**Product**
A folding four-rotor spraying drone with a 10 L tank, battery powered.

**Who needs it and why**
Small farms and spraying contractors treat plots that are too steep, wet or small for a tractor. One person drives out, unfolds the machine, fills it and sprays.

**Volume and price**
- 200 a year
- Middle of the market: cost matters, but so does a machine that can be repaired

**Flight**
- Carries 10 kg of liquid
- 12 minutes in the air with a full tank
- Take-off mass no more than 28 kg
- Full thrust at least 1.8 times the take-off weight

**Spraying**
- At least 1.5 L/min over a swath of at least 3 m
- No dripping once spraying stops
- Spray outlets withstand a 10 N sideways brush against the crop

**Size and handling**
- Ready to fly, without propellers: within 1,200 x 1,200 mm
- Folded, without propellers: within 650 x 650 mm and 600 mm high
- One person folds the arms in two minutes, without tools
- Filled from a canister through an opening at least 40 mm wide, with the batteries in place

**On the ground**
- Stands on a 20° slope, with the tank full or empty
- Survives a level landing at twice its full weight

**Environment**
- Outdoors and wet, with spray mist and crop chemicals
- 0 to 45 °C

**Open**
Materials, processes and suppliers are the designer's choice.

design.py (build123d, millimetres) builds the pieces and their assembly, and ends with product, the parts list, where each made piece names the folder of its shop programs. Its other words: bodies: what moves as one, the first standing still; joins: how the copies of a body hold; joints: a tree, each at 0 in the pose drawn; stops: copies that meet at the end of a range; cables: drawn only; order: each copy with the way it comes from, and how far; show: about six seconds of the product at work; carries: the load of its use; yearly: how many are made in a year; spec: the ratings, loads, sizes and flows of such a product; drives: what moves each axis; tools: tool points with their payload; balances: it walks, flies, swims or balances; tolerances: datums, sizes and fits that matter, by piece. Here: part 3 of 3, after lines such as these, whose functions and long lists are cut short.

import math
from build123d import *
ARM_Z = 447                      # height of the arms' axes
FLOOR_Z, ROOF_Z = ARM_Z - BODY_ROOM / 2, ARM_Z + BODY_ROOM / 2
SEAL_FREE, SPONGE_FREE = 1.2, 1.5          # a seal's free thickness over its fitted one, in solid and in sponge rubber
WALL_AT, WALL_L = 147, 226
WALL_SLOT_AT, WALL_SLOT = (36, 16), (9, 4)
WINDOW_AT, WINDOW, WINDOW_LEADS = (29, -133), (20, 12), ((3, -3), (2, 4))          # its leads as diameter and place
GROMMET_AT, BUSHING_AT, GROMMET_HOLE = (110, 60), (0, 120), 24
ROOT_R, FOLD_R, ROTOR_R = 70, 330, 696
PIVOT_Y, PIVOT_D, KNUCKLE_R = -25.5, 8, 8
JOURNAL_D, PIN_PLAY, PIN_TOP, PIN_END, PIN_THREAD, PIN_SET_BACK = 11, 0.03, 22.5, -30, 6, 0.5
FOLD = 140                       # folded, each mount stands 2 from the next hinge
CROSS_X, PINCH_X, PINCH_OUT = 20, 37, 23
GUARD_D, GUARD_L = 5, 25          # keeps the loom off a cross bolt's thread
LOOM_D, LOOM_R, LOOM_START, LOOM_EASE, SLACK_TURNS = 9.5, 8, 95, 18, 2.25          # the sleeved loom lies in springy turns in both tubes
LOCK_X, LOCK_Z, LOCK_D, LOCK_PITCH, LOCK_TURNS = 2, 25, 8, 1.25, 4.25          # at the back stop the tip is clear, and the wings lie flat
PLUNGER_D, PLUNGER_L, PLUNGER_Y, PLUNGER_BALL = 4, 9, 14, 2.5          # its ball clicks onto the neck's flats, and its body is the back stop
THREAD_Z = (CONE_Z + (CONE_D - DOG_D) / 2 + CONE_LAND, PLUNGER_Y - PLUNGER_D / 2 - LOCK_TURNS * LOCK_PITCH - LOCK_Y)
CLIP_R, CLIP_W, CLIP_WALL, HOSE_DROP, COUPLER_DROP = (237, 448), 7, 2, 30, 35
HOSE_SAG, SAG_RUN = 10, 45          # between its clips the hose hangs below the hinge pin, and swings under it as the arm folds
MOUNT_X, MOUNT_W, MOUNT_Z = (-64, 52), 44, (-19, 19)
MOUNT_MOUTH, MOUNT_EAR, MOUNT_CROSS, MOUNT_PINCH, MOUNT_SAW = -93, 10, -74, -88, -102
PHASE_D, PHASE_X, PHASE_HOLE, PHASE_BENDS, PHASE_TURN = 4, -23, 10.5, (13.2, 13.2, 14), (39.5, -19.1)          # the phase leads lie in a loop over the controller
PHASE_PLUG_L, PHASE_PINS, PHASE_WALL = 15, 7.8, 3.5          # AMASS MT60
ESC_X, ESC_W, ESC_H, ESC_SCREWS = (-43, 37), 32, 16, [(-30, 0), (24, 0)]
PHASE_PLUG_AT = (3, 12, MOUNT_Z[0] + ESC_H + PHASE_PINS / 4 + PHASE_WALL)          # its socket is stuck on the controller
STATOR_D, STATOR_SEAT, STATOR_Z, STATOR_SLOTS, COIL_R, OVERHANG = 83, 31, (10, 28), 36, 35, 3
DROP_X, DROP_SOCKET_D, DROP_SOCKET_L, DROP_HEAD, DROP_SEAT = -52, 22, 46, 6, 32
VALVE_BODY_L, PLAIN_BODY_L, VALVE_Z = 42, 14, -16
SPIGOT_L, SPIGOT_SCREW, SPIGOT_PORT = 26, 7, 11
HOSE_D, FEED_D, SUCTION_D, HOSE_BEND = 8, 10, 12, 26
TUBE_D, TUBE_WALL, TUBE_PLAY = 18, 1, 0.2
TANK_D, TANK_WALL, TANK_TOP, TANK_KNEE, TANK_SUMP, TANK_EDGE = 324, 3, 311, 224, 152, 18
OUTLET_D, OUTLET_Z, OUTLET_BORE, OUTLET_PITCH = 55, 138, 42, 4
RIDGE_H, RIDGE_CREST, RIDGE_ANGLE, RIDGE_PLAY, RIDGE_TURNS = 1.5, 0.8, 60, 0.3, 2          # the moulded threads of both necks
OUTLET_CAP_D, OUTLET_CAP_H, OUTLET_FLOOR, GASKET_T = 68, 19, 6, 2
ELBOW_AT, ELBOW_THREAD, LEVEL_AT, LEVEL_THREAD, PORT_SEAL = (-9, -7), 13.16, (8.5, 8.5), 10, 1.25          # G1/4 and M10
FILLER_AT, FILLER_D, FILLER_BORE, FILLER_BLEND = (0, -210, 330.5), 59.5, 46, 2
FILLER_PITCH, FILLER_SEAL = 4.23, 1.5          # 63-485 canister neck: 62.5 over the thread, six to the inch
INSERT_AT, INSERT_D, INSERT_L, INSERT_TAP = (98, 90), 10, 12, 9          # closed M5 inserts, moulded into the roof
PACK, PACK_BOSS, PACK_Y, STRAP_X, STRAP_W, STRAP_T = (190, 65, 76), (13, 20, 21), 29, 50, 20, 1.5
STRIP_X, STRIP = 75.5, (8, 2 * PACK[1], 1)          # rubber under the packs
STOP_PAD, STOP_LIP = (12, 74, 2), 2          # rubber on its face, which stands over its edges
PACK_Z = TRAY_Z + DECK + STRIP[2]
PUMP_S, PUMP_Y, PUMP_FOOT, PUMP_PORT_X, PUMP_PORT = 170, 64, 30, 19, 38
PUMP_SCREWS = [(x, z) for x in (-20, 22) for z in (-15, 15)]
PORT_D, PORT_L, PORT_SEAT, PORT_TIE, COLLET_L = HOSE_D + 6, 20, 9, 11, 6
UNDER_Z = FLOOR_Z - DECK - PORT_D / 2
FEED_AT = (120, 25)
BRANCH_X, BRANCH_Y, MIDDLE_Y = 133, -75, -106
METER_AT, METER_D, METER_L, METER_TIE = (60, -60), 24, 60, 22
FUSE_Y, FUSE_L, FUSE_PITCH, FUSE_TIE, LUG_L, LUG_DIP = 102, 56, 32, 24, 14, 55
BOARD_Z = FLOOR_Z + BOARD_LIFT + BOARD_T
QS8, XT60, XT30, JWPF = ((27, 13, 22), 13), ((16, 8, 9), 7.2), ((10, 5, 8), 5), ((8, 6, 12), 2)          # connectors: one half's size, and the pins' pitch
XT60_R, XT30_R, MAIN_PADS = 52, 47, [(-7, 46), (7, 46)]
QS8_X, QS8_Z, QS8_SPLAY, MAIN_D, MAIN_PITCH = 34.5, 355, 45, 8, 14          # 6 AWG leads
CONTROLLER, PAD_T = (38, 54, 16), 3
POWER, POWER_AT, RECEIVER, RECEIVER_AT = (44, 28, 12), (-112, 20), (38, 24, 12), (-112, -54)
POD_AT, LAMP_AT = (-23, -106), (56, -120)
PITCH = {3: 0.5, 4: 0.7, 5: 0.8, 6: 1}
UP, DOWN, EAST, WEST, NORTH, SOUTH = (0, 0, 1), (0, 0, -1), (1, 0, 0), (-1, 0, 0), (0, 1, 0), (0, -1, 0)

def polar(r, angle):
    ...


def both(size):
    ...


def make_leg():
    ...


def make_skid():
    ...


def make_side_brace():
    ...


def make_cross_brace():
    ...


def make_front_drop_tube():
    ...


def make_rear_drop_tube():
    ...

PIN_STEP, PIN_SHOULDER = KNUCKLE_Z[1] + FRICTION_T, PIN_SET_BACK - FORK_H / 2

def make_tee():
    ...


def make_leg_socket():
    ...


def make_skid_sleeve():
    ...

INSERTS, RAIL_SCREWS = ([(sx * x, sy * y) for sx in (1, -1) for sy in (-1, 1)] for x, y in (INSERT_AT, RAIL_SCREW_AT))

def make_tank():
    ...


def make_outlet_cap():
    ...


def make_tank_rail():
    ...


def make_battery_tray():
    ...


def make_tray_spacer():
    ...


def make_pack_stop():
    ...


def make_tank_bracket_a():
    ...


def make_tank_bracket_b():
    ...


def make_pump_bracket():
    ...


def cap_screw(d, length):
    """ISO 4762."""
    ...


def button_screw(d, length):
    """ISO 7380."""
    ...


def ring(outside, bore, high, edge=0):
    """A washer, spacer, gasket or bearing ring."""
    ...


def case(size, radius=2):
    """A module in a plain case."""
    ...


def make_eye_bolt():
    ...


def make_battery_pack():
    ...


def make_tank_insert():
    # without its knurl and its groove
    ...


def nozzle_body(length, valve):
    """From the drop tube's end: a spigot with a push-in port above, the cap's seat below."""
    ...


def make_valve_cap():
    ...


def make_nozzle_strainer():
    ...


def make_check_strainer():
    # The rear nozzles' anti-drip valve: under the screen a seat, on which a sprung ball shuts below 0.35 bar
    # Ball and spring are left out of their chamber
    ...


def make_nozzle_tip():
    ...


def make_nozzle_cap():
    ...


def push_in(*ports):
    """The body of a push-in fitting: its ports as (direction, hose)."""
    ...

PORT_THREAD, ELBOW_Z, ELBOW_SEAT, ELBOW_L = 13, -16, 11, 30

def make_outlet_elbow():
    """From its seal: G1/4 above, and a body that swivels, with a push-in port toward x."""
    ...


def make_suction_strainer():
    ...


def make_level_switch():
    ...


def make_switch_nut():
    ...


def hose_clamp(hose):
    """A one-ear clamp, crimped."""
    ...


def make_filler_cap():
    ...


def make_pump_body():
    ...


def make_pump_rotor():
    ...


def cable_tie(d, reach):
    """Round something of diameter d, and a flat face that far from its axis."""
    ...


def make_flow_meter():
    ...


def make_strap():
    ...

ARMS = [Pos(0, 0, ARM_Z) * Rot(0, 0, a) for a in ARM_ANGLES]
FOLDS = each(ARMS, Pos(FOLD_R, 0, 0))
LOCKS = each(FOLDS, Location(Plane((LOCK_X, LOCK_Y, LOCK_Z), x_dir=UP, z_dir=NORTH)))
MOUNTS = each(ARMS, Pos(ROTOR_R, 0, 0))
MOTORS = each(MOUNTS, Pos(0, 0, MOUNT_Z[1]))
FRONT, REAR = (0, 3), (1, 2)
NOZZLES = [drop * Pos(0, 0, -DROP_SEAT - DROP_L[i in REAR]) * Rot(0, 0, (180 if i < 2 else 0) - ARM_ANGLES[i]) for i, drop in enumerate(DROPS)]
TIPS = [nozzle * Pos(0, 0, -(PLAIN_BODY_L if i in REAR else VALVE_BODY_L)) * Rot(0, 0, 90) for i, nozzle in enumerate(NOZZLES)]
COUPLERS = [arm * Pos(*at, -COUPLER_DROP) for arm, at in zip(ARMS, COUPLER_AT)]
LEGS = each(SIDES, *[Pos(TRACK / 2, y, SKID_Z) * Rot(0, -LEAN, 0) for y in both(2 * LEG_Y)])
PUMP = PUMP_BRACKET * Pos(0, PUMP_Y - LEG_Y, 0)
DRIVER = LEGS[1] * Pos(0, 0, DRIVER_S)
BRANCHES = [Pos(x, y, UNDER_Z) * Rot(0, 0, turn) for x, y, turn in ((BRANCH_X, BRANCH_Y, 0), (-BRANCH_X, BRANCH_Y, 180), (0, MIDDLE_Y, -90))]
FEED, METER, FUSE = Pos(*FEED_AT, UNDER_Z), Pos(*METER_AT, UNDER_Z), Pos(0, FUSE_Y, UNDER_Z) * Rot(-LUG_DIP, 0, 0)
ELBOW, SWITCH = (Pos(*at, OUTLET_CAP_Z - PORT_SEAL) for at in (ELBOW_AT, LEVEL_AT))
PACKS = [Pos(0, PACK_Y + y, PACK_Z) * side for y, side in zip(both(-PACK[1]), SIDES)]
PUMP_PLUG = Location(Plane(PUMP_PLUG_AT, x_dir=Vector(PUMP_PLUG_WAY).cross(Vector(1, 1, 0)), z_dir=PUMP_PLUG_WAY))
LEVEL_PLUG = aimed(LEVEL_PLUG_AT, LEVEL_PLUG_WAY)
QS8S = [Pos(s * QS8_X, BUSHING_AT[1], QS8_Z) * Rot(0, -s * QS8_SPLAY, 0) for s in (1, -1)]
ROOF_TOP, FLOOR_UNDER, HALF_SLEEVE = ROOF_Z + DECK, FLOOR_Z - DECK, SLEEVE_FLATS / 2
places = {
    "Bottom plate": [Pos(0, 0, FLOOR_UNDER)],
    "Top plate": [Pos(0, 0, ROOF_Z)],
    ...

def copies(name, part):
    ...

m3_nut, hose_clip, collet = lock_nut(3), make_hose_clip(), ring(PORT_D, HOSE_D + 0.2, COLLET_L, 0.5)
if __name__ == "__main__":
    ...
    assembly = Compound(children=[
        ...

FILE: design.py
        *copies("Front drop tube", make_front_drop_tube()),  # Front drop tube
        *copies("Rear drop tube", make_rear_drop_tube()),  # Rear drop tube
        *copies("Nozzle screw", button_screw(3, 6)),  # Nozzle screw
        *copies("Valve nozzle body", nozzle_body(VALVE_BODY_L, True)),  # Valve nozzle body
        *copies("Anti-drip cap", make_valve_cap()),  # Anti-drip cap
        *copies("Plain nozzle body", nozzle_body(PLAIN_BODY_L, False)),  # Plain nozzle body
        *copies("Nozzle strainer", make_nozzle_strainer()),  # Nozzle strainer
        *copies("Check strainer", make_check_strainer()),  # Check strainer
        *copies("Nozzle gasket", ring(16, 6, 2)),  # Nozzle gasket
        *copies("Nozzle tip", make_nozzle_tip()),  # Nozzle tip
        *copies("Nozzle cap", make_nozzle_cap()),  # Nozzle cap
        *copies("Leg", make_leg()),  # Leg
        *copies("Leg socket", make_leg_socket()),  # Leg socket
        *copies("Socket screw", button_screw(4, 10)),  # Socket screw
        *copies("Socket bolt", button_screw(3, 30)),  # Socket bolt
        *copies("Socket nut", m3_nut),  # Socket nut
        *copies("Skid", make_skid()),  # Skid
        *copies("Skid sleeve", make_skid_sleeve()),  # Skid sleeve
        *copies("Side brace", make_side_brace()),  # Side brace
        *copies("Cross brace", make_cross_brace()),  # Cross brace
        *copies("Tee", make_tee()),  # Tee
        *copies("Tee bolt", button_screw(3, 30)),  # Tee bolt
        *copies("Tee nut", m3_nut),  # Tee nut
        *copies("Tank", make_tank()),  # Tank
        *copies("Filler cap", make_filler_cap()),  # Filler cap
        *copies("Filler seal", ring(FILLER_D, FILLER_BORE, FILLER_SEAL * SEAL_FREE)),  # Filler seal
        *copies("Outlet cap", make_outlet_cap()),  # Outlet cap
        *copies("Outlet gasket", ring(OUTLET_D - 1, OUTLET_BORE, GASKET_T * SPONGE_FREE)),  # Outlet gasket
        *copies("Outlet elbow", make_outlet_elbow()),  # Outlet elbow
        *copies("Outlet collet", ring(SUCTION_D + 6, SUCTION_D + 0.2, COLLET_L, 0.5)),  # Outlet collet
        *copies("Elbow seal", ring(17, 13.2, PORT_SEAL * SEAL_FREE)),  # Elbow seal
        *copies("Suction strainer", make_suction_strainer()),  # Suction strainer
        *copies("Level switch", make_level_switch()),  # Level switch
        *copies("Switch seal", ring(14, LEVEL_THREAD, PORT_SEAL * SEAL_FREE)),  # Switch seal
        *copies("Switch nut", make_switch_nut()),  # Switch nut
        *copies("Suction clamp", hose_clamp(SUCTION_D)),  # Suction clamp
        *copies("Feed clamp", hose_clamp(FEED_D)),  # Feed clamp
        *copies("Tank insert", make_tank_insert()),  # Tank insert
        *copies("Tank screw", button_screw(5, 12)),  # Tank screw
        *copies("Tank rail", make_tank_rail()),  # Tank rail
        *copies("Tank bracket A", make_tank_bracket_a()),  # Tank bracket A
        *copies("Tank bracket B", make_tank_bracket_b()),  # Tank bracket B
        *copies("Bracket screw", cap_screw(4, 16)),  # Bracket screw
        *copies("Collar screw", cap_screw(3, 16)),  # Collar screw
        *copies("Collar nut", m3_nut),  # Collar nut
        *copies("Tray spacer", make_tray_spacer()),  # Tray spacer
        *copies("Rail screw", button_screw(4, 10)),  # Rail screw
        *copies("Battery tray", make_battery_tray()),  # Battery tray
        *copies("Eye bolt", make_eye_bolt()),  # Eye bolt
        *copies("Tray screw", button_screw(3, 16)),  # Tray screw
        *copies("Rail nut", m3_nut),  # Rail nut
        *copies("Pack stop", make_pack_stop()),  # Pack stop
        *copies("Stop pad", case(STOP_PAD, 1)),  # Stop pad
        *copies("Stop screw", button_screw(3, 12)),  # Stop screw
        *copies("Grip strip", case(STRIP, 1)),  # Grip strip
        *copies("Battery pack", make_battery_pack()),  # Battery pack
        *copies("Battery strap", make_strap()),  # Battery strap
        *copies("Pump bracket", make_pump_bracket()),  # Pump bracket
        *copies("Pump body", make_pump_body()),  # Pump body
        *copies("Pump rotor", make_pump_rotor()),  # Pump rotor
        *copies("Pump screw", button_screw(4, 12)),  # Pump screw
        *copies("Pump driver", case((TUBE_D, TUBE_D / 2, 40))),  # Pump driver
        *copies("Cable tie", cable_tie(TUBE_D, TUBE_D)),  # Cable tie
        *copies("Flow meter", make_flow_meter()),  # Flow meter
        *copies("Feed elbow", push_in((DOWN, FEED_D), (SOUTH, HOSE_D))),  # Feed elbow
        *copies("Feed collet", ring(FEED_D + 6, FEED_D + 0.2, COLLET_L, 0.5)),  # Feed collet
        *copies("Elbow collet", collet),  # Elbow collet
        *copies("Hose tee", push_in((NORTH, HOSE_D), (SOUTH, HOSE_D), (WEST, HOSE_D))),  # Hose tee
        *copies("Tee collet", collet),  # Tee collet
    ])


# ---------------------------------------------------------------- the product

def named(*names):
    return [f"{name}-{k + 1}" for name in names for k in range(len(places[name]))]


def on_arm(i, *names):
    """The copies that arm i has of these pieces."""
    found = []
    for name in names:
        every = named(name)
        if len(every) > 2:
            found += every[i * len(every) // 4:(i + 1) * len(every) // 4]
        elif i in (pair := REAR if name in ("Rear drop tube", "Plain nozzle body", "Check strainer") else FRONT):
            found.append(every[pair.index(i)])
    return found


def spot(frame, at):
    return [round(v, 2) for v in (frame * Pos(at)).position]


def heading(frame, way):
    return [round(v, 4) for v in (Rot(*frame.orientation) * Pos(way)).position.normalized()]


def made(folder, material, finish, **more):
    return {"folder": folder, "material": material, "finish": finish, **more}


def bought(name, finish, grams, material=None, **more):
    return {"bought": name, "finish": finish, "grams": grams, **({"material": material} if material else {}), **more}


def screw(standard):
    """Each screw that ends in a tapped metal piece goes in with thread lock."""
    return {"bought": standard, "finish": "stainless steel", "material": "stainless steel 304"}


def thread(d, pitch, start, end, male=False):
    return {"male": male, "d": d, "pitch": pitch, "from": list(start), "to": list(end)}


LAMINATE, ALLOY, ARM_ALLOY, PIN_STEEL = "phenolic laminate", "aluminium 6061-T6", "aluminium 7075-T6", "stainless steel 420"
CARBON, BLACK, NYLON, BLUE, GREEN, YELLOW, WHITE = "#2b2a29 plastic", "#1c1c1e anodised aluminium", "#202022 plastic", "#1c7fe0 plastic", "#0fc98f plastic", "#f0b428 plastic", "#eef4f8 plastic"
BEARING, STATOR = "BEARING 6901", "wound stator 8318, 36 slots, 83 x 18, 120 rpm/V, 12S, 2600 W"
NOZZLE = "anti-drip spray nozzle with strainer, quarter-turn cap and flat fan tip 110-015"
COUPLER, TEE_FITTING, FEED_FITTING, OUTLET_FITTING = "push-in coupler 8", "push-in tee 8", "push-in elbow 10 to 8", "push-in swivel elbow G1/4 to 12"
PUMP_UNIT = "diaphragm pump with brushless motor 48 V 60 W, 3.5 L/min, 0.35 MPa, IP67, with pressure switch"
FILLER_UNIT = "vented canister cap 63-485, with its 1.8 mm seal"
POD = "GNSS receiver and compass pod 5 V, with safety switch"
M3_NUT = screw("ISO10511 M3")

pieces = {
    "Bottom plate": made("bottom_plate", LAMINATE, CARBON),
    "Top plate": made("top_plate", LAMINATE, CARBON),
    "Hatch": made("hatch", LAMINATE, CARBON),
    "Slotted wall": made("slotted_wall", LAMINATE, CARBON),
    "Side wall": made("side_wall", LAMINATE, CARBON),
    "Root saddle": made("root_saddle", ALLOY, BLACK),
    "Root cap": made("root_cap", ALLOY, BLACK),
    "Pillar": made("pillar", ALLOY, BLACK),
    "Distribution board": made("distribution_board", "FR4", "black plastic"),
    "Inner tube": made("inner_tube", ARM_ALLOY, "#323232 anodised aluminium"),
    "Outer tube": made("outer_tube", ARM_ALLOY, "#323232 anodised aluminium"),
    "Inner hinge": made("inner_hinge", ALLOY, BLACK),
    "Outer hinge": made("outer_hinge", ALLOY, BLACK),
    "Hinge pin": made("hinge_pin", PIN_STEEL, "stainless steel", threads=[thread(PIN_THREAD, PITCH[PIN_THREAD], (0, 0, PIN_END), (0, 0, PIN_SHOULDER - 1.5), True)]),
    "Lock pin": made("lock_pin", PIN_STEEL, "stainless steel", threads=[thread(LOCK_D, LOCK_PITCH, *[(0, 0, z) for z in THREAD_Z], True)]),
    "Wing knob": made("wing_knob", "PA6-GF30", NYLON),
    "Inner hose clip": made("hose_clip", "PA6", NYLON),
    "Outer hose clip": made("hose_clip", "PA6", NYLON),
    "Motor mount": made("motor_mount", ALLOY, BLACK),
    "Mount cover": made("mount_cover", ARM_ALLOY, BLACK),
    "Motor base": made("motor_base", ALLOY, BLACK),
    "Motor bell": made("motor_bell", ALLOY, BLACK),
    "Flux ring": made("flux_ring", "mild steel S235", "blackened steel"),
    "Motor shaft": made("motor_shaft", "stainless steel 420", "stainless steel"),
    "Bearing spacer": made("bearing_spacer", ALLOY, "aluminium"),
    "Drop socket": made("drop_socket", ALLOY, BLACK),
    "Front drop tube": made("front_drop_tube", ALLOY, BLACK),
    "Rear drop tube": made("rear_drop_tube", ALLOY, BLACK),
    "Leg": made("leg", ALLOY, BLACK),
    "Leg socket": made("leg_socket", ALLOY, BLACK),
    "Skid": made("skid", ALLOY, BLACK),
    "Skid sleeve": made("skid_sleeve", "foam", "#333435 rubber"),
    "Side brace": made("side_brace", ALLOY, BLACK),

    "Cross brace": made("cross_brace", ALLOY, BLACK),
    "Tee": made("tee", "PA6-GF30", NYLON),
    "Tank": made("tank", "HDPE", WHITE),
    "Outlet cap": made("outlet_cap", "HDPE", WHITE),
    "Tank rail": made("tank_rail", LAMINATE, CARBON),
    "Battery tray": made("battery_tray", LAMINATE, CARBON),
    "Tray spacer": made("tray_spacer", ALLOY, BLACK),
    "Tank bracket A": made("tank_bracket_a", ALLOY, BLACK),
    "Tank bracket B": made("tank_bracket_b", ALLOY, BLACK),
    "Pack stop": made("pack_stop", ALLOY, BLACK),
    "Pump bracket": made("pump_bracket", "PA12", NYLON),

    "Stator core": bought(STATOR, "#3d5c46 paint", 205, "electrical steel M270-35A"),
    "Stator winding": bought(STATOR, "copper", 105, "copper"),
    "Magnet ring": bought("rotor magnet set 8318, 42 x NdFeB N45SH in a spacer cage", "nickel", 72),
    "Bearing outer ring": {"bought": BEARING}, "Bearing inner ring": {"bought": BEARING},
    "Circlip": bought("circlip DIN 472 24 x 1.2", "stainless steel", 1.4, "stainless spring steel 301", flexible=True),
    "Preload washer": bought("wave washer 15.4 x 12.2 x 0.2, three waves, 1.1 high", "stainless steel", 0.2, "stainless spring steel 301", flexible=True),
    "Thrust washer": bought("washer ISO 7093 M5", "stainless steel", 1.4, "stainless steel 304"),
    "Speed controller": bought("potted sensorless speed controller (ESC) 80 A, 6S to 14S", "#8a1f1f paint", 105, threads=[thread(3, 0.5, (x, y, 0), (x, y, 6)) for x, y in ESC_SCREWS]),
    "Flight controller": bought("agricultural flight controller 5 V, with gyros, accelerometers, barometer and safety switch input", "aluminium", 60),
    "Controller pad": bought("damping foam pad, adhesive on both sides", "grey rubber", 1, "foam"),
    "Power module": bought("power module 12S to 5 V 3 A, fused, with voltage sensing", "black plastic", 35),
    "Receiver": bought("radio receiver 2.4 GHz, 12 channels, 5 V", "black plastic", 12),
    "Antenna pod base": bought(POD, "black plastic", 22), "Antenna pod dome": bought(POD, WHITE, 12),
    "Status lamp": bought("status LED and USB module 5 V", "#26262a plastic", 8),
    # A flight pack's board balances its cells and warns, but never cuts off; the main fuse clears a short
    "Battery pack": bought("LiPo battery 6S 22.2 V 16 Ah 15C, with protection and thermistor", "#2a3038 plastic", 1950),
    "Battery strap": bought("hook-and-loop strap 20 x 500", "black fabric", 10, "fabric", flexible=True),
    "Grip strip": bought("self-adhesive anti-slip rubber strip 8 x 1 x 130", "black rubber", 1.2, "rubber EPDM"),
    "Stop pad": bought("self-adhesive rubber strip 12 x 2 x 74", "black rubber", 2, "rubber EPDM"),
    "Battery socket": bought("QS8-S anti-spark connector, socket, 150 A, 300 A in bursts", YELLOW, 17), "Battery plug": bought("QS8 connector, plug, 150 A, 300 A in bursts", YELLOW, 15),
    "XT60 socket": bought("XT60 board connector, socket, 60 A", YELLOW, 4), "XT60 plug": bought("XT60 angled connector, plug, 60 A", YELLOW, 4),
    "XT30 socket": bought("XT30 board connector, socket, 15 A", YELLOW, 1), "XT30 plug": bought("XT30 angled connector, plug, 15 A", YELLOW, 1),
    "Pump socket": bought("XT30 connector, socket, 15 A", YELLOW, 1), "Pump plug": bought("XT30 connector, plug, 15 A", YELLOW, 1),
    "Phase socket": bought("MT60 three-pole connector, socket, 60 A", YELLOW, 4), "Phase plug": bought("MT60 three-pole connector, plug, 60 A", YELLOW, 4),
    "Switch socket": bought("sealed two-pole connector JWPF, socket, 3 A", "white plastic", 1), "Switch plug": bought("sealed two-pole connector JWPF, plug, 3 A", "white plastic", 1),
    "Main fuse": bought("slow bolt-down fuse MIDI 58 V 150 A, on ring lugs in heat-shrink", "black rubber", 24),
    "Lead bushing": bought("strain relief bushing 24 for two 8 mm leads, for 3 mm sheet", "black rubber", 3, "rubber EPDM"),
    "Window trim": bought("rubber edge trim for 3 mm walls", "black rubber", 0.2, "rubber EPDM"),
    **dict.fromkeys(("Inner wire guard", "Outer wire guard"), bought("nylon spacer 5 x 3.2 x 25", "white plastic", 0.3, "PA6")),
    "Grommet": bought("cable grommet 24 x 20 for 3 mm sheet", "black rubber", 1.2, "rubber EPDM"),
    "Lead grommet": bought("cable grommet 10.5 x 8.8 for a 6 mm wall", "black rubber", 0.3, "silicone"),
    "Window grommet": bought("split cable grommet 20 x 12 for two leads, for 3 mm sheet", "black rubber", 1.4, "rubber EPDM"),
    "Hatch seal": bought("self-adhesive sealing strip 3 x 1.5, closed-cell EPDM sponge", "black rubber", 0.4, "foam"),
    "Board spacer": bought("nylon spacer 6 x 3.2 x 4", "white plastic", 0.1, "PA6"),
    "Pump body": bought(PUMP_UNIT, NYLON, 300, threads=[thread(4, 0.7, (x, PUMP_FOOT, z), (x, PUMP_FOOT - 7, z)) for x, z in PUMP_SCREWS]),
    "Pump rotor": bought(PUMP_UNIT, BLACK, 85),
    "Pump driver": bought("pump motor driver 12S 5 A, sealed", "black plastic", 22),
    **dict.fromkeys(("Cable tie", "Floor tie"), bought("cable tie 3.6 x 150", "black plastic", 0.6, "PA6", flexible=True)),
    "Suction clamp": bought("ear clamp 12", "stainless steel", 1.5, "stainless steel 304"), "Feed clamp": bought("ear clamp 10", "stainless steel", 1.3, "stainless steel 304"),
    "Flow meter": bought("turbine flow meter 5 V, 0.3 to 6 L/min, push-in for 8 mm hose", "white plastic", 18, "acetal (POM)"),
    "Level switch": bought("liquid level switch M10, 5 V", "white plastic", 8, "PP", threads=[thread(LEVEL_THREAD, 1.5, (0, 0, 0), (0, 0, PORT_THREAD), True)]),
    "Switch nut": bought("plastic lock nut M10", "white plastic", 0.5, "PP", threads=[thread(LEVEL_THREAD, 1.5, (0, 0, 0), (0, 0, 5))]),
    "Switch seal": bought("flat gasket 14 x 10 x 1.5", "black rubber", 0.2, "rubber EPDM"), "Elbow seal": bought("flat gasket 17 x 13.2 x 1.5", "black rubber", 0.2, "rubber EPDM"),
    "Outlet elbow": bought(OUTLET_FITTING, NYLON, 13, "acetal (POM)", threads=[thread(ELBOW_THREAD, 1.337, (0, 0, 0), (0, 0, PORT_THREAD), True)]),
    "Outlet collet": bought(OUTLET_FITTING, BLUE, 1, "acetal (POM)"),
    "Suction strainer": bought("suction strainer G1/4, 50 mesh", "#d8d8d8 plastic", 5, "PP", threads=[thread(ELBOW_THREAD, 1.337, (0, 0, 0), (0, 0, 6))]),
    # The sponge seals 0.02 bar with some 100 N, so that the cap comes off by hand
    "Outlet gasket": bought("flat gasket 54 x 42 x 3, closed-cell EPDM sponge", "black rubber", 0.6, "foam"),
    "Filler cap": bought(FILLER_UNIT, WHITE, 24, "HDPE"), "Filler seal": bought(FILLER_UNIT, "black rubber", 2, "rubber EPDM"),
    "Tank insert": bought("closed moulding insert M5, 10 x 12, knurled and grooved", "brass", 6.5, "brass C360", threads=[thread(5, 0.8, (0, 0, 0), (0, 0, -INSERT_TAP))]),
    **{name: bought(NOZZLE, NYLON, grams, "PA6", threads=[thread(3, 0.5, (TUBE_WALL - TUBE_D / 2, 0, SPIGOT_SCREW), (-2.5, 0, SPIGOT_SCREW))])          # in a brass insert
       for name, grams in (("Valve nozzle body", 17), ("Plain nozzle body", 9))},
    "Anti-drip cap": bought(NOZZLE, NYLON, 9, "PA6"),
    "Nozzle strainer": bought(NOZZLE, BLUE, 1, "PP"), "Nozzle gasket": bought(NOZZLE, "black rubber", 0.5, "rubber EPDM"),
    "Check strainer": bought(NOZZLE, BLUE, 1.5, "PP"),
    "Nozzle tip": bought(NOZZLE, GREEN, 1.4, "acetal (POM)"), "Nozzle cap": bought(NOZZLE, GREEN, 7, "acetal (POM)"),
    "Hose coupler": bought(COUPLER, NYLON, 5, "PBT-GF30"), "Coupler collet": bought(COUPLER, BLUE, 0.4, "acetal (POM)"),
    "Feed elbow": bought(FEED_FITTING, NYLON, 9, "PBT-GF30"), "Feed collet": bought(FEED_FITTING, BLUE, 0.5, "acetal (POM)"), "Elbow collet": bought(FEED_FITTING, BLUE, 0.4, "acetal (POM)"),
    "Hose tee": bought(TEE_FITTING, NYLON, 9, "PBT-GF30"), "Tee collet": bought(TEE_FITTING, BLUE, 0.4, "acetal (POM)"),
    "Friction washer": bought("friction washer 16 x 8.2 x 1, cotton phenolic", "#5a3a22 plastic", 0.2, LAMINATE),
    "Disc spring": bought("disc spring DIN 2093 A 12.5", "stainless steel", 0.5, "stainless spring steel 301", flexible=True),
    "Knob pin": bought("coiled spring pin ISO 8750 3 x 10", "stainless steel", 0.4, "stainless spring steel 301"),
    "Lock plunger": bought("ball plunger M4 x 9, 12 to 22 N, with thread lock", "stainless steel", 0.6, "stainless steel 303", threads=[thread(PLUNGER_D, PITCH[4], (0, 0, 0.5), (0, 0, PLUNGER_L), True)]),
    "Eye bolt": bought("eye bolt M3 x 16", "stainless steel", 3.5, "stainless steel 304", threads=[thread(3, 0.5, (0, 0, 0), (0, 0, -16), True)]),
    "Hinge nut": screw("ISO7040 M6"), "Root dowel": screw("ISO2338 3x8"), "Hinge key": screw("ISO2338 3x16"),
    "Clamp screw": screw("ISO4762 M3x35"), "Collar screw": screw("ISO4762 M3x16"), "Bracket screw": screw("ISO4762 M4x16"),
    "Shaft screw": screw("ISO7380 M5x10"), "Tank screw": screw("ISO7380 M5x12"), "Pump screw": screw("ISO7380 M4x12"),
    "Floor screw": screw("ISO7380 M3x10"), "Cover screw": screw("ISO4762 M3x8"), "Drop screw": screw("ISO7380 M3x8"), "Drop tube screw": screw("ISO7380 M3x5"),
    "Roof screw": screw("ISO4762 M3x10"),
    **dict.fromkeys(("Inner pinch screw", "Outer pinch screw", "Mount pinch screw"), screw("ISO4762 M3x12")),
    **dict.fromkeys(("Controller screw", "Nozzle screw"), screw("ISO7380 M3x6")),
    **dict.fromkeys(("Inner clip screw", "Outer clip screw", "Stop screw"), screw("ISO7380 M3x12")),
    **dict.fromkeys(("Board screw", "Tray screw"), screw("ISO7380 M3x16")),
    **dict.fromkeys(("Tee bolt", "Socket bolt"), screw("ISO7380 M3x30")),
    **dict.fromkeys(("Inner cross bolt", "Outer cross bolt", "Mount cross bolt"), screw("ISO4762 M3x40")),
    **dict.fromkeys(("Thread-locked motor screw", "Socket screw", "Rail screw"), screw("ISO7380 M4x10")),
    **dict.fromkeys(("Board nut", "Inner cross nut", "Outer cross nut", "Mount cross nut", "Tee nut", "Socket nut", "Collar nut", "Rail nut", "Inner clip nut", "Outer clip nut"), M3_NUT),
}

NOZZLE_PARTS = ("Valve nozzle body", "Anti-drip cap", "Plain nozzle body", "Nozzle strainer", "Check strainer", "Nozzle gasket", "Nozzle tip", "Nozzle cap")
OUTER_ARM = ("Outer hinge", "Outer tube", "Outer cross bolt", "Outer cross nut", "Outer wire guard", "Outer pinch screw", "Outer hose clip", "Outer clip screw", "Outer clip nut",
             "Hose coupler", "Coupler collet", "Phase socket", "Phase plug", "Lead grommet",
             "Motor mount", "Mount cross bolt", "Mount cross nut", "Mount pinch screw", "Mount cover", "Cover screw", "Speed controller", "Controller screw",
             "Motor base", "Stator core", "Stator winding", "Thread-locked motor screw", "Bearing outer ring", "Bearing spacer", "Circlip",
             "Drop socket", "Window trim", "Drop screw", "Drop tube screw", "Front drop tube", "Rear drop tube", "Nozzle screw", *NOZZLE_PARTS)
ROTOR = ("Motor bell", "Flux ring", "Magnet ring", "Motor shaft", "Bearing inner ring", "Preload washer", "Thrust washer", "Shaft screw")
UNLOCKED = 360 * LOCK_TURNS

bodies, joints, stops, drives, joins = {"frame": named("Bottom plate"), "pump rotor": named("Pump rotor"), "filler cap": named("Filler cap", "Filler seal")}, [], [], [], []


def join(kind, first, second):
    """Joins two lists of copies pair by pair; a single copy goes with each of the others."""
    joins.extend([a, b, kind] for a, b in zip(first, second * len(first) if len(second) == 1 else second))


for i in range(4):
    n = i + 1
    bodies |= {f"arm {n}": on_arm(i, *OUTER_ARM), f"rotor {n}": on_arm(i, *ROTOR), f"lock {n}": on_arm(i, "Lock pin", "Wing knob", "Knob pin")}
    joints += [
        {"name": f"lock {n}", "type": "screw", "on": "frame", "moves": f"lock {n}", "at": spot(LOCKS[i], (0, 0, 0)), "axis": heading(LOCKS[i], UP), "pitch": LOCK_PITCH, "range": [0, UNLOCKED]},
        {"name": f"fold {n}", "type": "hinge", "on": "frame", "moves": f"arm {n}", "at": spot(FOLDS[i], (0, PIVOT_Y, 0)), "axis": DOWN, "range": [0, FOLD],
         "after": {f"lock {n}": UNLOCKED}, "holds_by": on_arm(i, "Friction washer", "Outer hinge")[::2]},
        {"name": f"rotor {n}", "type": "hinge", "on": f"arm {n}", "moves": f"rotor {n}", "at": spot(MOTORS[i], (0, 0, STATOR_Z[0])), "axis": (UP, DOWN)[i % 2]},
    ]
    stops += [{"joint": f"fold {n}", "at": at, "between": on_arm(i, "Outer hinge", "Inner hinge")} for at in (0, FOLD)]
    stops += [{"joint": f"lock {n}", "at": at, "between": on_arm(i, "Lock pin", other)} for at, other in ((0, "Outer hinge"), (UNLOCKED, "Lock plunger"))]
    drives.append({"joint": f"rotor {n}", "by": on_arm(i, "Stator core", "Magnet ring"), "rated": 2.5, "peak": 4, "speed": 4700 * 6})
    for kind, first, second in (("clamp", "Root saddle", "Inner tube"), ("clamp", "Root cap", "Inner tube"), ("clamp", "Inner hinge", "Inner tube"),
                                ("clamp", "Outer hinge", "Outer tube"), ("clamp", "Motor mount", "Outer tube"), ("press", "Root dowel", "Root saddle"),
                                ("clamp", "Inner hose clip", "Inner tube"), ("clamp", "Outer hose clip", "Outer tube"),
                                ("press", "Phase plug", "Phase socket"),          # by its sprung pins
                                ("press", "Bearing outer ring", "Motor base"), ("press", "Bearing inner ring", "Motor shaft"),          # push fits between stops, which the wave washer moves
                                ("press", "Motor shaft", "Motor bell"), ("glue", "Stator core", "Motor base"), ("glue", "Flux ring", "Motor bell"), ("glue", "Magnet ring", "Flux ring"),
                                ("press", "Knob pin", "Lock pin"), ("press", "Hinge key", "Hinge pin"), ("glue", "Window trim", "Drop socket")):
        join(kind, on_arm(i, first), on_arm(i, second))
    join("glue", on_arm(i, "Front drop tube", "Rear drop tube"), on_arm(i, "Drop socket"))
    join("press", [f"Skid sleeve-{n}"], [f"Skid-{i // 2 + 1}"])          # stretched on
    join("clamp", [f"Tank bracket {'AB'[i % 2]}-{i // 2 + 1}"], [f"Leg-{n}"])

joints.append({"name": "pump", "type": "hinge", "on": "frame", "moves": "pump rotor", "at": spot(PUMP, (-35, 0, 0)), "axis": heading(PUMP, EAST)})
joints.append({"name": "filler", "type": "screw", "on": "frame", "moves": "filler cap", "at": FILLER_AT, "axis": UP, "pitch": FILLER_PITCH, "range": [0, 360 * (RIDGE_TURNS + 1)], "comes_out": True})
drives.append({"joint": "pump", "by": named("Pump body", "Pump rotor"), "rated": 0.15, "peak": 0.35, "speed": 3500 * 6})
join("solder", named("XT60 socket", "XT30 socket"), named("Distribution board"))
# Plugs hold by their sprung pins, and pull out by hand
join("press", named("XT60 plug", "XT30 plug", "Battery plug", "Pump plug", "Switch plug"), named("XT60 socket", "XT30 socket", "Battery socket", "Pump socket", "Switch socket"))
# The modules are stuck on with double-sided tape
join("glue", named("Flight controller", "Distribution board"), named("Controller pad"))
join("glue", named("Power module", "Receiver"), named("Bottom plate"))
join("glue", named("Phase socket"), named("Speed controller"))
join("glue", named("Antenna pod base", "Status lamp"), named("Top plate"))
join("press", named("Lead bushing"), named("Bottom plate"))          # its groove is squeezed into the hole
join("glue", named("Hatch seal"), named("Hatch"))
join("glue", named("Grip strip"), named("Battery tray"))
join("glue", named("Stop pad"), named("Pack stop"))
join("overmould", named("Tank") * len(INSERTS), named("Tank insert"))
join("clamp", named("Pump bracket"), ["Leg-2"])
join("tie", named("Pump driver") + ["Leg-2"], named("Cable tie"))
join("crimp", named("Suction clamp", "Feed clamp"), named("Pump body"))          # with the hose between
join("tie", named("Feed elbow", "Flow meter", "Hose tee", "Main fuse", "Main fuse"), named("Floor tie"))
join("tie", named("Floor tie"), named("Bottom plate"))
for strap in named("Battery strap"):
    join("tie", named("Battery pack", "Battery tray"), [strap])          # closed by hook and loop

# Supply and signals, all but the hoses and the leads outside the body
#   44.4 V (50.4 full), 62 A in hover, 132 A at rated torque and 210 A for seconds at peak torque: two 6S packs of 240 A -> QS8 plugs of 150 A and 300 A in bursts, the main switch
#     -> 6 AWG, in series by the slow 150 A fuse, which guards plugs and leads and carries 210 A for over a minute -> distribution board, laid out for 210 A
#     -> XT60, 12 AWG in a braided sleeve, 16 A in hover and 52 A at peak torque -> each 80 A speed controller -> three phase leads with a keyed MT60 -> stator; no encoder, no brake
#        The controllers of rotors 2 and 4 are set to run the other way
#     -> 5 A fuse, two XT30, 1.5 A -> pump driver -> pump motor;  -> 2 A fuse, XT30, 0.4 A -> power module
#   5 V, 3 A: power module -> flight controller -> receiver, antenna pod, status lamp, flow meter and level switch, each by its own lead; the switch's parts at a sealed plug by the outlet cap
#   Pulse-width commands: flight controller -> four speed controllers and the pump driver
#   Each signal lead is drawn as one cable, without the small keyed plug that ends it at the flight controller
#   Start: from plugging in, and again after each disarming, the flight controller sends no motor commands until the pod's safety switch is pressed; then only the radio starts them
#   Stop: the pilot disarms by radio, which ends all commands, and pulls a battery plug
WORLD = Location()
RED, DARK, BRAID, HOSE = "red rubber", "black rubber", "black fabric", "#d3d6dc plastic"
cables = []


def run(body, frame, *stations):
    """Stations of a cable on one body, each as a point and its direction in that frame."""
    return [[body, spot(frame, at), heading(frame, way)] for at, way in stations]


def fixed(*stations):
    return run("frame", WORLD, *stations)


def cable(d, finish, *runs):
    cables.append({"d": d, "finish": finish, "through": [station for part in runs for station in part]})


def laid(corners, radii, aside=(0, 0, 0)):
    """Stations of a lead that takes these corners in arcs. aside: its place in the bundle, at the start."""
    points, aside = [Vector(corner) for corner in corners], Vector(aside)
    ways = [(b - a).normalized() for a, b in zip(points, points[1:])]
    stations = [(points[0] + aside, ways[0])]
    for corner, radius, before, after in zip(points[1:], radii, ways, ways[1:]):
        angle = before.get_angle(after)
        reach, turned = radius * math.tan(math.radians(angle / 2)), aside.rotate(Axis((0, 0, 0), before.cross(after)), angle)
        stations += [(corner - before * reach + aside, before), (corner + after * reach + turned, after)]
        aside = turned
    stations.append((points[-1] + aside, ways[-1]))
    return [station for station, later in zip(stations, stations[1:]) if (later[0] - station[0]).length > 0.4] + stations[-1:]


def coiled(start, end, first, hand):
    """Stations of the loom's turns in a tube, from the angle first on."""
    twist, steps = hand * 360 * SLACK_TURNS, round(6 * SLACK_TURNS)
    rate = twist / (end - start - LOOM_EASE)
    yield (start, *polar(LOOM_R, first)), EAST
    for k in range(steps + 1):
        x = LOOM_EASE + (end - start - 2 * LOOM_EASE) * k / steps
        y, z = polar(LOOM_R, first + rate * (x - LOOM_EASE / 2))
        yield (start + x, y, z), (1, -z * math.radians(rate), y * math.radians(rate))
    yield (end, *polar(LOOM_R, first + twist)), EAST


def loom(i, y=0, z=0):
    """The way of arm i's sleeve, or of a wire in it: past the guards on the pivot's side, and under the mount's cross bolt. The fold draws 48 mm
    out of the turns, which hold 54; the sleeved bundle is stiff enough to push itself back."""
    guard, face = CROSS_X + GUARD_D, 2.5 - LOOM_R
    inner = [*coiled(LOOM_START, FOLD_R - guard, 270, -1), ((FOLD_R - 1, face, 0), EAST)]
    outer = [((FOLD_R + 1, face, 0), EAST), *coiled(FOLD_R + guard, ROTOR_R + MOUNT_CROSS - GUARD_D, 180, 1), ((ROTOR_R + MOUNT_X[0], 0, -LOOM_R), EAST)]
    return [station for body, part in (("frame", inner), (f"arm {i + 1}", outer)) for station in run(body, ARMS[i] * Pos(0, y, z), *part)]


CONTROLLER_Z = BOARD_Z + PAD_T + CONTROLLER[2] / 2
CONTROLLER_TOP, CONTROLLER_END = BOARD_Z + PAD_T + CONTROLLER[2], CONTROLLER[1] / 2 - 1
for i, arm in enumerate(ARMS):
    outer, sx, sy = f"arm {i + 1}", (1, -1)[i > 1], (1, -1)[i in FRONT]
    cable(LOOM_D, BRAID, loom(i))
    for d, finish, y, z in ((4, RED, 2, -0.6), (4, DARK, -2, -0.6), (2, WHITE, 0, 2)):
        start = (run("frame", arm, ((XT60_R + XT60[0][1] / 2, y * XT60[1] / 4, -2), EAST)) if d > 2 else
                 fixed(((sx * 12, sy * CONTROLLER_END, CONTROLLER_Z), (0, sy, 0))) + run("frame", arm, ((XT60_R, sx * sy * 11.5, 2), EAST)))
        cable(d, finish, start, loom(i, y, z), run(outer, MOUNTS[i], ((ESC_X[0], 2.5 * y, z - LOOM_R), EAST)))
    # The loop lets the cover hang 100 mm down while the motor is plugged in
    (x, y, z), (far, back) = PHASE_PLUG_AT, PHASE_TURN
    for angle, finish in zip((90, 210, 330), (RED, DARK, YELLOW)):
        aside = (0, *polar(0.58 * PHASE_D, angle))
        cable(PHASE_D, finish, run(outer, MOUNTS[i], *laid([(x - PHASE_PLUG_L, y, z), (ESC_X[0] + 11, y, z), (ESC_X[0] + 4, y, MOUNT_Z[0] + ESC_H - 1)], PHASE_BENDS[-1:], aside)))
        cable(PHASE_D, finish, run(outer, MOUNTS[i], *laid([(x + PHASE_PLUG_L, y, z), (far, y, z), (far, back, z), (PHASE_X, 0, z),
                                                            (PHASE_X, 0, MOUNT_Z[1] + STATOR_Z[0] - OVERHANG)], PHASE_BENDS, aside)))
    drop_r, half_sag = ROTOR_R + DROP_X, -HOSE_DROP - HOSE_SAG / 2
    cable(HOSE_D, HOSE, fixed(((sx * BRANCH_X, BRANCH_Y + sy * PORT_SEAT, UNDER_Z), (0, sy, 0)), ((sx * BRANCH_X, sy * (PORT_L - BRANCH_Y), UNDER_Z), (0, sy, 0))),
          run("frame", arm, ((CLIP_R[0] - 10, 0, -HOSE_DROP), EAST), ((CLIP_R[0] + 10, 0, -HOSE_DROP), EAST), ((CLIP_R[0] + SAG_RUN, 0, half_sag), (SAG_RUN, 0, -HOSE_SAG))),
          run(outer, arm, ((CLIP_R[1] - SAG_RUN, 0, half_sag), (SAG_RUN, 0, HOSE_SAG)), ((CLIP_R[1] - 10, 0, -HOSE_DROP), EAST), ((CLIP_R[1] + 5, 0, -HOSE_DROP), EAST)),
          run(outer, COUPLERS[i], ((-PORT_L, 0, 0), EAST), ((-PORT_SEAT, 0, 0), EAST)))
    cable(HOSE_D, HOSE, run(outer, COUPLERS[i], ((PORT_SEAT, 0, 0), EAST), ((PORT_L, 0, 0), EAST)),
          run(outer, arm, ((drop_r - HOSE_BEND, 0, -COUPLER_DROP), EAST), ((drop_r, 0, -COUPLER_DROP - HOSE_BEND), DOWN)), run(outer, NOZZLES[i], ((0, 0, SPIGOT_L - SPIGOT_PORT), DOWN)))


def port(fitting, way, leaving=True, seat=PORT_SEAT):
    """A hose's two stations in a push-in port."""
    stations = [(Vector(way) * (seat + depth), Vector(way) * (1 if leaving else -1)) for depth in (0, PORT_L - PORT_SEAT)]
    return run("frame", fitting, *stations[::1 if leaving else -1])


# Liquid: strainer -> pump -> feed elbow -> flow meter -> middle tee -> side tees -> arms
METER_SEAT = METER_L / 2 - PORT_L + PORT_SEAT
cable(SUCTION_D, HOSE, run("frame", ELBOW, *[((x, 0, ELBOW_Z), EAST) for x in (ELBOW_SEAT, ELBOW_L)]), fixed(((105, 15, 80), (1, 0.35, -0.55)), ((180, 45, 56), (1, 0.35, 0)), ((228, 62, 102), (0, 0.2, 1))),
      run("frame", PUMP, ((PUMP_PORT_X, 0, -PUMP_PORT), UP)))
cable(FEED_D, HOSE, run("frame", PUMP, ((PUMP_PORT_X, 0, PUMP_PORT), UP)), fixed(((156, 38, 335), (-0.55, -0.25, 1))), port(FEED, DOWN, False))
cable(HOSE_D, HOSE, fixed(*laid([(FEED_AT[0], FEED_AT[1] - PORT_SEAT, UNDER_Z), (FEED_AT[0], METER_AT[1], UNDER_Z), (METER_AT[0] + METER_SEAT, METER_AT[1], UNDER_Z)], [HOSE_BEND])))
cable(HOSE_D, HOSE, fixed(*laid([(METER_AT[0] - METER_SEAT, METER_AT[1], UNDER_Z), (0, METER_AT[1], UNDER_Z), (0, MIDDLE_Y + PORT_SEAT, UNDER_Z)], [HOSE_BEND])))
for way, branch in zip((NORTH, SOUTH), BRANCHES):
    cable(HOSE_D, HOSE, port(BRANCHES[2], way), port(branch, WEST, False))

# Packs to their plugs; the plugs' outer pins to the fuse, which links the packs; their inner pins to the board
MAIN_BEND, MAIN_Y, BOSS_X = 3 * MAIN_D, BUSHING_AT[1], (PACK[0] + PACK_BOSS[0]) / 2
SPLAY_REACH, MAIN_TOP = QS8[0][2] + MAIN_BEND * math.tan(math.radians(QS8_SPLAY / 2)), BOARD_Z + 4 + MAIN_BEND
for s, plug, pack, (pad_x, pad_y) in zip((1, -1), QS8S, PACKS, MAIN_PADS[::-1]):
    for pin, finish in zip(both(QS8[1]), (DARK, RED)):
        below, start, end, above = (spot(plug, (pin, 0, z)) for z in (-SPLAY_REACH, -QS8[0][2], QS8[0][2], SPLAY_REACH))
        boss = (s * BOSS_X, pack.position.Y + PACK_BOSS[1] / 2, PACK_Z + PACK_BOSS[2] / 2 + s * pin * 0.7)
        cable(MAIN_D, finish, fixed(*laid([boss, (s * BOSS_X, MAIN_Y, below[2]), below, start], [MAIN_BEND] * 2)))
        if s * pin > 0:
            cable(MAIN_D, finish, run("frame", plug, ((pin, 0, QS8[0][2]), UP)), run("frame", FUSE, ((s * FUSE_PITCH / 2, LUG_L, 0), SOUTH)))
        else:
            cable(MAIN_D, finish, fixed(*laid([end, above, (above[0], MAIN_Y, MAIN_TOP), (above[0], pad_y, MAIN_TOP), (pad_x, pad_y, BOARD_Z)], [MAIN_BEND] * 3)))


def through_grommet(k):
    """Lane k of five, from -2 to 2, down through the grommet."""
    x, y = GROMMET_AT[0] + 2.4 * k, GROMMET_AT[1] - 2.4 * k
    return [((x - 22, y - 22, FLOOR_Z + 17), (1, 1, 0)), ((x - 10, y - 10, FLOOR_Z + 17), (1, 1, 0)), ((x, y, FLOOR_Z + 3), DOWN), ((x, y, FLOOR_UNDER - 2), DOWN)]


def from_controller(x, y, way):
    return [((x, y, CONTROLLER_TOP), UP), (Vector(x, y, CONTROLLER_TOP + 10) + Vector(way).normalized() * 10, way)]


XT30_TOP, POWER_END, DRIVER_Y = BOARD_Z + 1.5 * XT30[0][2], POWER_AT[0] + POWER[0] / 2, -0.75 * TUBE_D
for k, (finish, pin) in enumerate(zip((RED, DARK), both(-XT30[1]))):
    cable(2, finish, fixed(((XT30_R + XT30[0][1] / 2, pin, XT30_TOP), EAST), *through_grommet(k)), run("frame", PUMP_PLUG, ((pin, 0, XT30[0][2]), DOWN)))
    cable(2, finish, run("frame", PUMP_PLUG, ((pin, 0, -XT30[0][2]), DOWN)), run("frame", DRIVER, ((4 * k, DRIVER_Y, 20), DOWN)))
    cable(2, finish, fixed(((-XT30_R - XT30[0][1] / 2, pin, XT30_TOP), WEST), ((-70, 12 + pin, XT30_TOP - 5), (-1, 0.6, -0.4)), ((POWER_END, POWER_AT[1] + pin, FLOOR_Z + 6), WEST)))
cable(2, WHITE, fixed(*from_controller(15, 10, EAST), ((58, 13, 460), (1, 0.4, -0.2)), *through_grommet(-1), ((126, 82, 356), (0.35, 0.3, -1))), run("frame", DRIVER, ((-4, DRIVER_Y, 20), DOWN)))
cable(4, DARK, run("frame", DRIVER, ((0, DRIVER_Y, -20), DOWN)), run("frame", PUMP, ((-12, 8, 40), (0, -0.5, -1)), ((-12, 0, 19), DOWN)))
cable(3, DARK, fixed(*from_controller(15, -10, EAST), ((56, -6, 460), (1, 0.7, -0.1)), ((76, 13, 449), (1, 1, -0.4)), *through_grommet(2), ((146, 58, 335), (0.5, 0.1, -1)), ((158, 66, 250), (0, -0.15, -1)),
                     ((125, 38, 160), (-0.7, -0.25, -0.7))), run("frame", LEVEL_PLUG, ((0, 0, JWPF[0][2]), DOWN)))
cable(3, DARK, run("frame", LEVEL_PLUG, ((0, 0, -JWPF[0][2]), DOWN)), run("frame", SWITCH, ((17, 3, -25), (-1, -0.2, 0)), ((0, 0, -9), UP)))
cable(2, DARK, fixed(*from_controller(15, 16, EAST), ((56, 18, 460), (1, 0.4, -0.2)), *through_grommet(-2), ((104, 54, UNDER_Z - 4), SOUTH), ((103, 10, UNDER_Z + 3), SOUTH),
                     ((103, -22, UNDER_Z + 3), SOUTH), ((METER_AT[0] + 10, METER_AT[1] + METER_D, UNDER_Z + 2), WEST)), run("frame", METER, ((0, METER_D / 2, 0), SOUTH)))
cable(2, DARK, fixed(*from_controller(-15, 15, WEST), ((-64, 22, 446), (-1, 0.3, -0.7)), ((POWER_END, POWER_AT[1] + 9, FLOOR_Z + 6), WEST)))
cable(2, DARK, fixed(*from_controller(-15, -15, (-1, -0.3, 0)), ((-68, -24, 445), (-1, -0.4, -0.4)), ((RECEIVER_AT[0] + RECEIVER[0] / 2, RECEIVER_AT[1] + 8, FLOOR_Z + 6), (-1, -0.7, 0))))
for k, (x, z) in enumerate(((-205, 335), (-215, 300))):          # the receiver's aerials
    y = -WALL_SLOT_AT[0] + 4 * k - 2
    cable(1.5, WHITE, fixed(((RECEIVER_AT[0] - 8, y - 12, FLOOR_Z + RECEIVER[2]), UP), ((-WALL_AT + 5, y, ARM_Z + WALL_SLOT_AT[1]), WEST), ((-WALL_AT - 5, y, ARM_Z + WALL_SLOT_AT[1]), WEST), ((x, y, z), (-0.15, 0, -1))))
POD_LEAD = [((POD_AT[0] + 6, POD_AT[1] + 24.5, ROOF_TOP + 6), (0.5, 1, 0)), ((2, -71, ROOF_TOP + 9), (1, 0, 0.15)), ((WINDOW_AT[0] - 1, -120, ROOF_TOP + 15), (0, -1, -0.2))]
LAMP_LEAD = [((LAMP_AT[0] - 9.5, LAMP_AT[1] - 5.5, ROOF_TOP + 3), (-0.6, -0.35, 1)), ((39, -129.7, ROOF_TOP + 8.5), (-0.87, -0.5, 0))]
for (d, dx), start in zip(WINDOW_LEADS, (POD_LEAD, LAMP_LEAD)):
    x = WINDOW_AT[0] + dx
    cable(d, DARK, fixed(*start, *[((x, WINDOW_AT[1], z), DOWN) for z in (ROOF_TOP + 1, ROOF_Z - 1)], ((x - 4, WINDOW_AT[1] + 12, 456), (-0.3, 1, 0)),
                         ((7 + dx, -45, 461), NORTH), ((7 + dx, -30, 461), NORTH), ((7 + dx, -20, CONTROLLER_TOP), DOWN)))


def place_of(copy):
    name, _, number = copy.rpartition("-")
    return places[name][int(number) - 1]


def put(names, way=UP, travel=60, **more):
    """One step for each direction; way is in the frame of each copy."""
    steps = {}
    for copy in names:
        steps.setdefault(tuple(heading(place_of(copy), way)), []).append(copy)
    return [{"put": group, "from": list(direction), "travel": travel, **more} for direction, group in steps.items()]


def unit(names, way, travel=60, **more):
    return [{"put": names, "from": way, "travel": travel, **more}]


def group(name, *steps):
    first, *rest = [step for part in steps for step in part]
    return [{"group": name, "steps": [{"put": first["put"]}, *rest]}]


def bolted(bolts, nuts):
    return put(bolts, UP, 45) + put(nuts, UP, 8)


def tee_bolts(tees, which):
    """Of these tees, the bolts through the run (0) or the branch (1)."""
    return bolted(*[[f"{name}-{2 * k + which + 1}" for k in tees] for name in ("Tee bolt", "Tee nut")])


def arm_order(i):
    def of(*names):
        return on_arm(i, *names)
    n, outward = i + 1, heading(ARMS[i], EAST)
    lower, upper = zip(of("Bearing outer ring"), of("Bearing inner ring"))
    # A glued rotor is balanced to G 6.3 with epoxy putty inside the bell, before it goes into its bearings
    return (group(f"rotor {n}", put(of("Motor bell")), put(of("Motor shaft")), put(of("Flux ring"), DOWN), put(of("Magnet ring"), DOWN))
            + group(f"motor {n}", put(of("Motor base")), put(of("Lead grommet"), DOWN, 15), unit(list(lower), UP), put(of("Bearing spacer")), unit(list(upper), UP), put(of("Circlip")),
                    unit(of("Stator core", "Stator winding"), UP), put(of("Preload washer")), unit([f"@rotor {n}"], UP), put(of("Thrust washer")), put(of("Shaft screw")))
            + group(f"cover {n}", put(of("Mount cover")), put(of("Drop socket"), DOWN), put(of("Window trim"), WEST, 10), put(of("Drop screw")), put(of("Speed controller")), put(of("Controller screw")),
                    put(of("Phase socket"), EAST, 20), put(of("Phase plug"), UP, 15),
                    put(of("Front drop tube", "Rear drop tube"), EAST), put(of("Drop tube screw"), UP, 10), unit(of(*NOZZLE_PARTS), DOWN), put(of("Nozzle screw")))
            + group(f"outer arm {n}", put(of("Motor mount")), unit([f"@motor {n}"], UP), put(of("Thread-locked motor screw")), put(of("Outer tube"), WEST),
                    bolted(of("Mount cross bolt"), of("Mount cross nut")), put(of("Mount pinch screw")),
                    unit([f"@cover {n}"], DOWN), put(of("Cover screw")),
                    put(of("Outer hose clip"), DOWN, 130), bolted(of("Outer clip screw"), of("Outer clip nut")), put(of("Outer hinge"), WEST), put(of("Outer wire guard"), WEST, 35),
                    bolted(of("Outer cross bolt"), of("Outer cross nut")), put(of("Outer pinch screw")))
            + group(f"lock {n}", put(of("Lock pin")), put(of("Wing knob")), put(of("Knob pin"), UP, 15))
            + group(f"pivot {n}", put(of("Hinge pin")), put(of("Hinge key"), DOWN, 20))
            + group(f"arm {n}", put(of("Inner tube")), put(of("Inner hose clip"), UP, 110), bolted(of("Inner clip screw"), of("Inner clip nut")),
                    put(of("Inner hinge"), EAST), put(of("Inner wire guard"), EAST, 35),
                    bolted(of("Inner cross bolt"), of("Inner cross nut")), put(of("Inner pinch screw")), unit([f"@outer arm {n}"], outward),
                    put(of("Friction washer"), SOUTH, 20), unit([f"@pivot {n}"], UP), *[put([disc], DOWN, 15) for disc in of("Disc spring")], put(of("Hinge nut")),
                    unit([f"@lock {n}"], heading(LOCKS[i], UP), 30), put(of("Lock plunger"), UP, 10)))


tees = named("Tee")
# The loom is drawn through an arm before its hinge is pinned
order = [
    *group("outlet", put(named("Outlet cap")), put(named("Switch seal", "Elbow seal"), DOWN), put(named("Level switch"), DOWN), unit(named("Outlet elbow", "Outlet collet"), DOWN),
           put(named("Switch nut", "Suction strainer")), put(named("Outlet gasket"))),
    *group("tray", put(named("Battery tray")), put(named("Grip strip")), put(named("Eye bolt", "Tray screw")), put(named("Tray spacer"), DOWN), unit(named("Tank rail"), DOWN),
           put(named("Pack stop")), put(named("Stop pad"), UP, 10), put(named("Stop screw")), put(named("Rail nut"), UP, 8)),
    *group("hatch", put(named("Hatch")), put(named("Hatch seal"))),
    *group("ladder", put(["Side brace-1"]), unit(tees[0:1], SOUTH), unit(tees[1:2], NORTH), put(named("Cross brace"), WEST), unit(tees[2:4], WEST), put(["Side brace-2"], EAST, 240),
           put(tees[4:8], SOUTH), tee_bolts(range(4), 0), tee_bolts(range(8), 1)),
    *group("pump", put(named("Pump bracket")), unit(named("Pump body", "Pump rotor"), SOUTH), put(named("Pump screw"))),
    *[step for k in (0, 1) for step in group(f"skid {k + 1}", put([f"Skid-{k + 1}"]), put([tees[8 + 2 * k]], WEST, 180), put([tees[9 + 2 * k]], EAST, 180),
                                             tee_bolts((8 + 2 * k, 9 + 2 * k), 0), put(named("Skid sleeve")[2 * k:2 * k + 2], UP, 150))],
    *group("board", put(named("Distribution board")), put(named("XT60 socket", "XT30 socket"))),
    *group("floor", put(named("Bottom plate")), put(named("Grommet", "Lead bushing"), DOWN), put(named("Root saddle"), NORTH), put(named("Root dowel")), put(named("Pillar")), put(named("Floor screw")),
           unit(named("Feed elbow", "Feed collet", "Elbow collet"), DOWN), unit(named("Flow meter", "Main fuse"), DOWN),
           *[unit([f"Hose tee-{k + 1}", *named("Tee collet")[3 * k:3 * k + 3]], DOWN) for k in range(3)], [{"put": named("Floor tie"), "in_place": "tied"}],
           put(named("Board screw")), put(named("Board spacer")), unit(["@board"], UP), put(named("Board nut"))),
    *[step for i in range(4) for step in arm_order(i)],
    {"put": named("Tank")},
    *put(named("Tank insert")), *unit(["@outlet"], DOWN, lead=OUTLET_PITCH, at=(0, 0, OUTLET_Z)),
    *unit(named("Filler cap", "Filler seal"), UP, 20, lead=FILLER_PITCH, at=FILLER_AT),
    *put(named("Tank bracket A", "Tank bracket B")), *put(named("Tank screw")), *unit(["@tray"], UP), *put(named("Rail screw")),
    *put(["Leg-2"], WEST, 400), *unit(["@pump"], heading(LEGS[1], DOWN), 200), *unit(["@ladder"], heading(LEGS[1], DOWN), 150), *put(["Leg-1", "Leg-3", "Leg-4"], WEST, 430),
    *tee_bolts(range(4, 8), 0), *put(named("Leg socket")), *bolted(named("Socket bolt"), named("Socket nut")),
    *unit(["@skid 1"], heading(LEGS[0], DOWN)), *unit(["@skid 2"], heading(LEGS[2], DOWN)), *tee_bolts(range(8, 12), 1),
    *unit(["@floor"], UP), *put(named("Socket screw")), *put(named("Bracket screw"), UP, 25), *bolted(named("Collar screw"), named("Collar nut")),
    *put(named("Pump driver"), EAST), {"put": named("Cable tie"), "in_place": "tied"},
    *[step for i in range(4) for step in unit([f"@arm {i + 1}"], UP)], *put(named("Root cap"), NORTH),
    *put(named("Controller pad")), *put(named("Flight controller", "Power module", "Receiver", "XT60 plug", "XT30 plug")),
    *put(named("Slotted wall", "Side wall"), NORTH), *put(named("Top plate")), *put(named("Window grommet")), *unit(["@hatch"], UP), *put(named("Clamp screw", "Roof screw")),
    *unit(named("Antenna pod base", "Antenna pod dome"), UP), *put(named("Status lamp")),
    *unit(named("Pump socket"), EAST), *put(named("Pump plug"), UP, 10), *unit(named("Battery plug"), NORTH),
    *unit(named("Switch socket"), DOWN), *put(named("Switch plug"), UP, 10),
    *put(named("Suction clamp"), DOWN, 15), *put(named("Feed clamp"), UP, 15),
    *[step for i in range(4) for step in unit(on_arm(i, "Hose coupler", "Coupler collet"), DOWN)],
    *unit(["Battery pack-1"], WEST, 280), *unit(["Battery pack-2"], WEST, 280), {"put": named("Battery strap"), "in_place": "tied"}, *put(named("Battery socket"), DOWN, 16),
]


def all_four(joint, value):
    return {f"{joint} {n}": value for n in (1, 2, 3, 4)}

product = {
    "name": "10 L folding agricultural spraying quadcopter drone",
    "yearly": 200,
    "pieces": pieces, "bodies": bodies, "joins": joins, "joints": joints, "stops": stops, "drives": drives, "cables": cables, "order": order,
    "balances": True,          # it flies, once four 30 inch propellers with folding blades are bolted to the bells
    "tools": [{"on": "Tank-1", "at": [0, 0, TANK_KNEE], "payload_kg": 10}],
    "carries": [{"on": ["Tank-1"], "newtons": 100}],
    "tolerances": {"together": [["Inner hinge", "Inner tube"], ["Outer hinge", "Outer tube"], ["Motor mount", "Outer tube"]]},
    "show": [{"move": all_four("lock", UNLOCKED), "seconds": 0.7}, {"move": all_four("fold", FOLD), "seconds": 1.3}, {"move": all_four("fold", 0), "seconds": 1.3},
             {"move": all_four("lock", 0), "seconds": 0.7}, {"move": {**all_four("rotor", 2880), "pump": 2160}, "seconds": 2.5, "steady": True}],
    "spec": {
        "size": [1080, 1080, None],
        "grams": 12800,
        "volts": 44.4, "watts": 2600, "run_hours": 0.2, "use": "outdoor, wet", "celsius": [0, 45], "rpm": 3200,
        "flows": [{"of": "water", "bar": 0, "in": [0, 0, TANK_KNEE], "out": spot(PUMP, (PUMP_PORT_X, 0, 5 - PUMP_PORT)), "bore": 2},
                  *[{"of": "water", "bar": 3.5, "in": spot(PUMP, (PUMP_PORT_X, 0, PUMP_PORT - 5)), "out": spot(tip, (0, 0, -14)), "bore": 0.8} for tip in TIPS[::2]]],          # one of each kind and side
        "loads": [{"on": f"Motor mount-{i + 1}", "newtons": 130, "way": UP, "at": spot(MOTORS[i], (0, 0, 0))} for i in (0, 1)]          # full thrust, front and rear; left and right are alike
                 + [{"on": "Tank-1", "newtons": 250, "way": DOWN, "at": [0, 0, TANK_SUMP + TANK_WALL]}],          # the full tank at the 2.3 g that it gives
    },
}
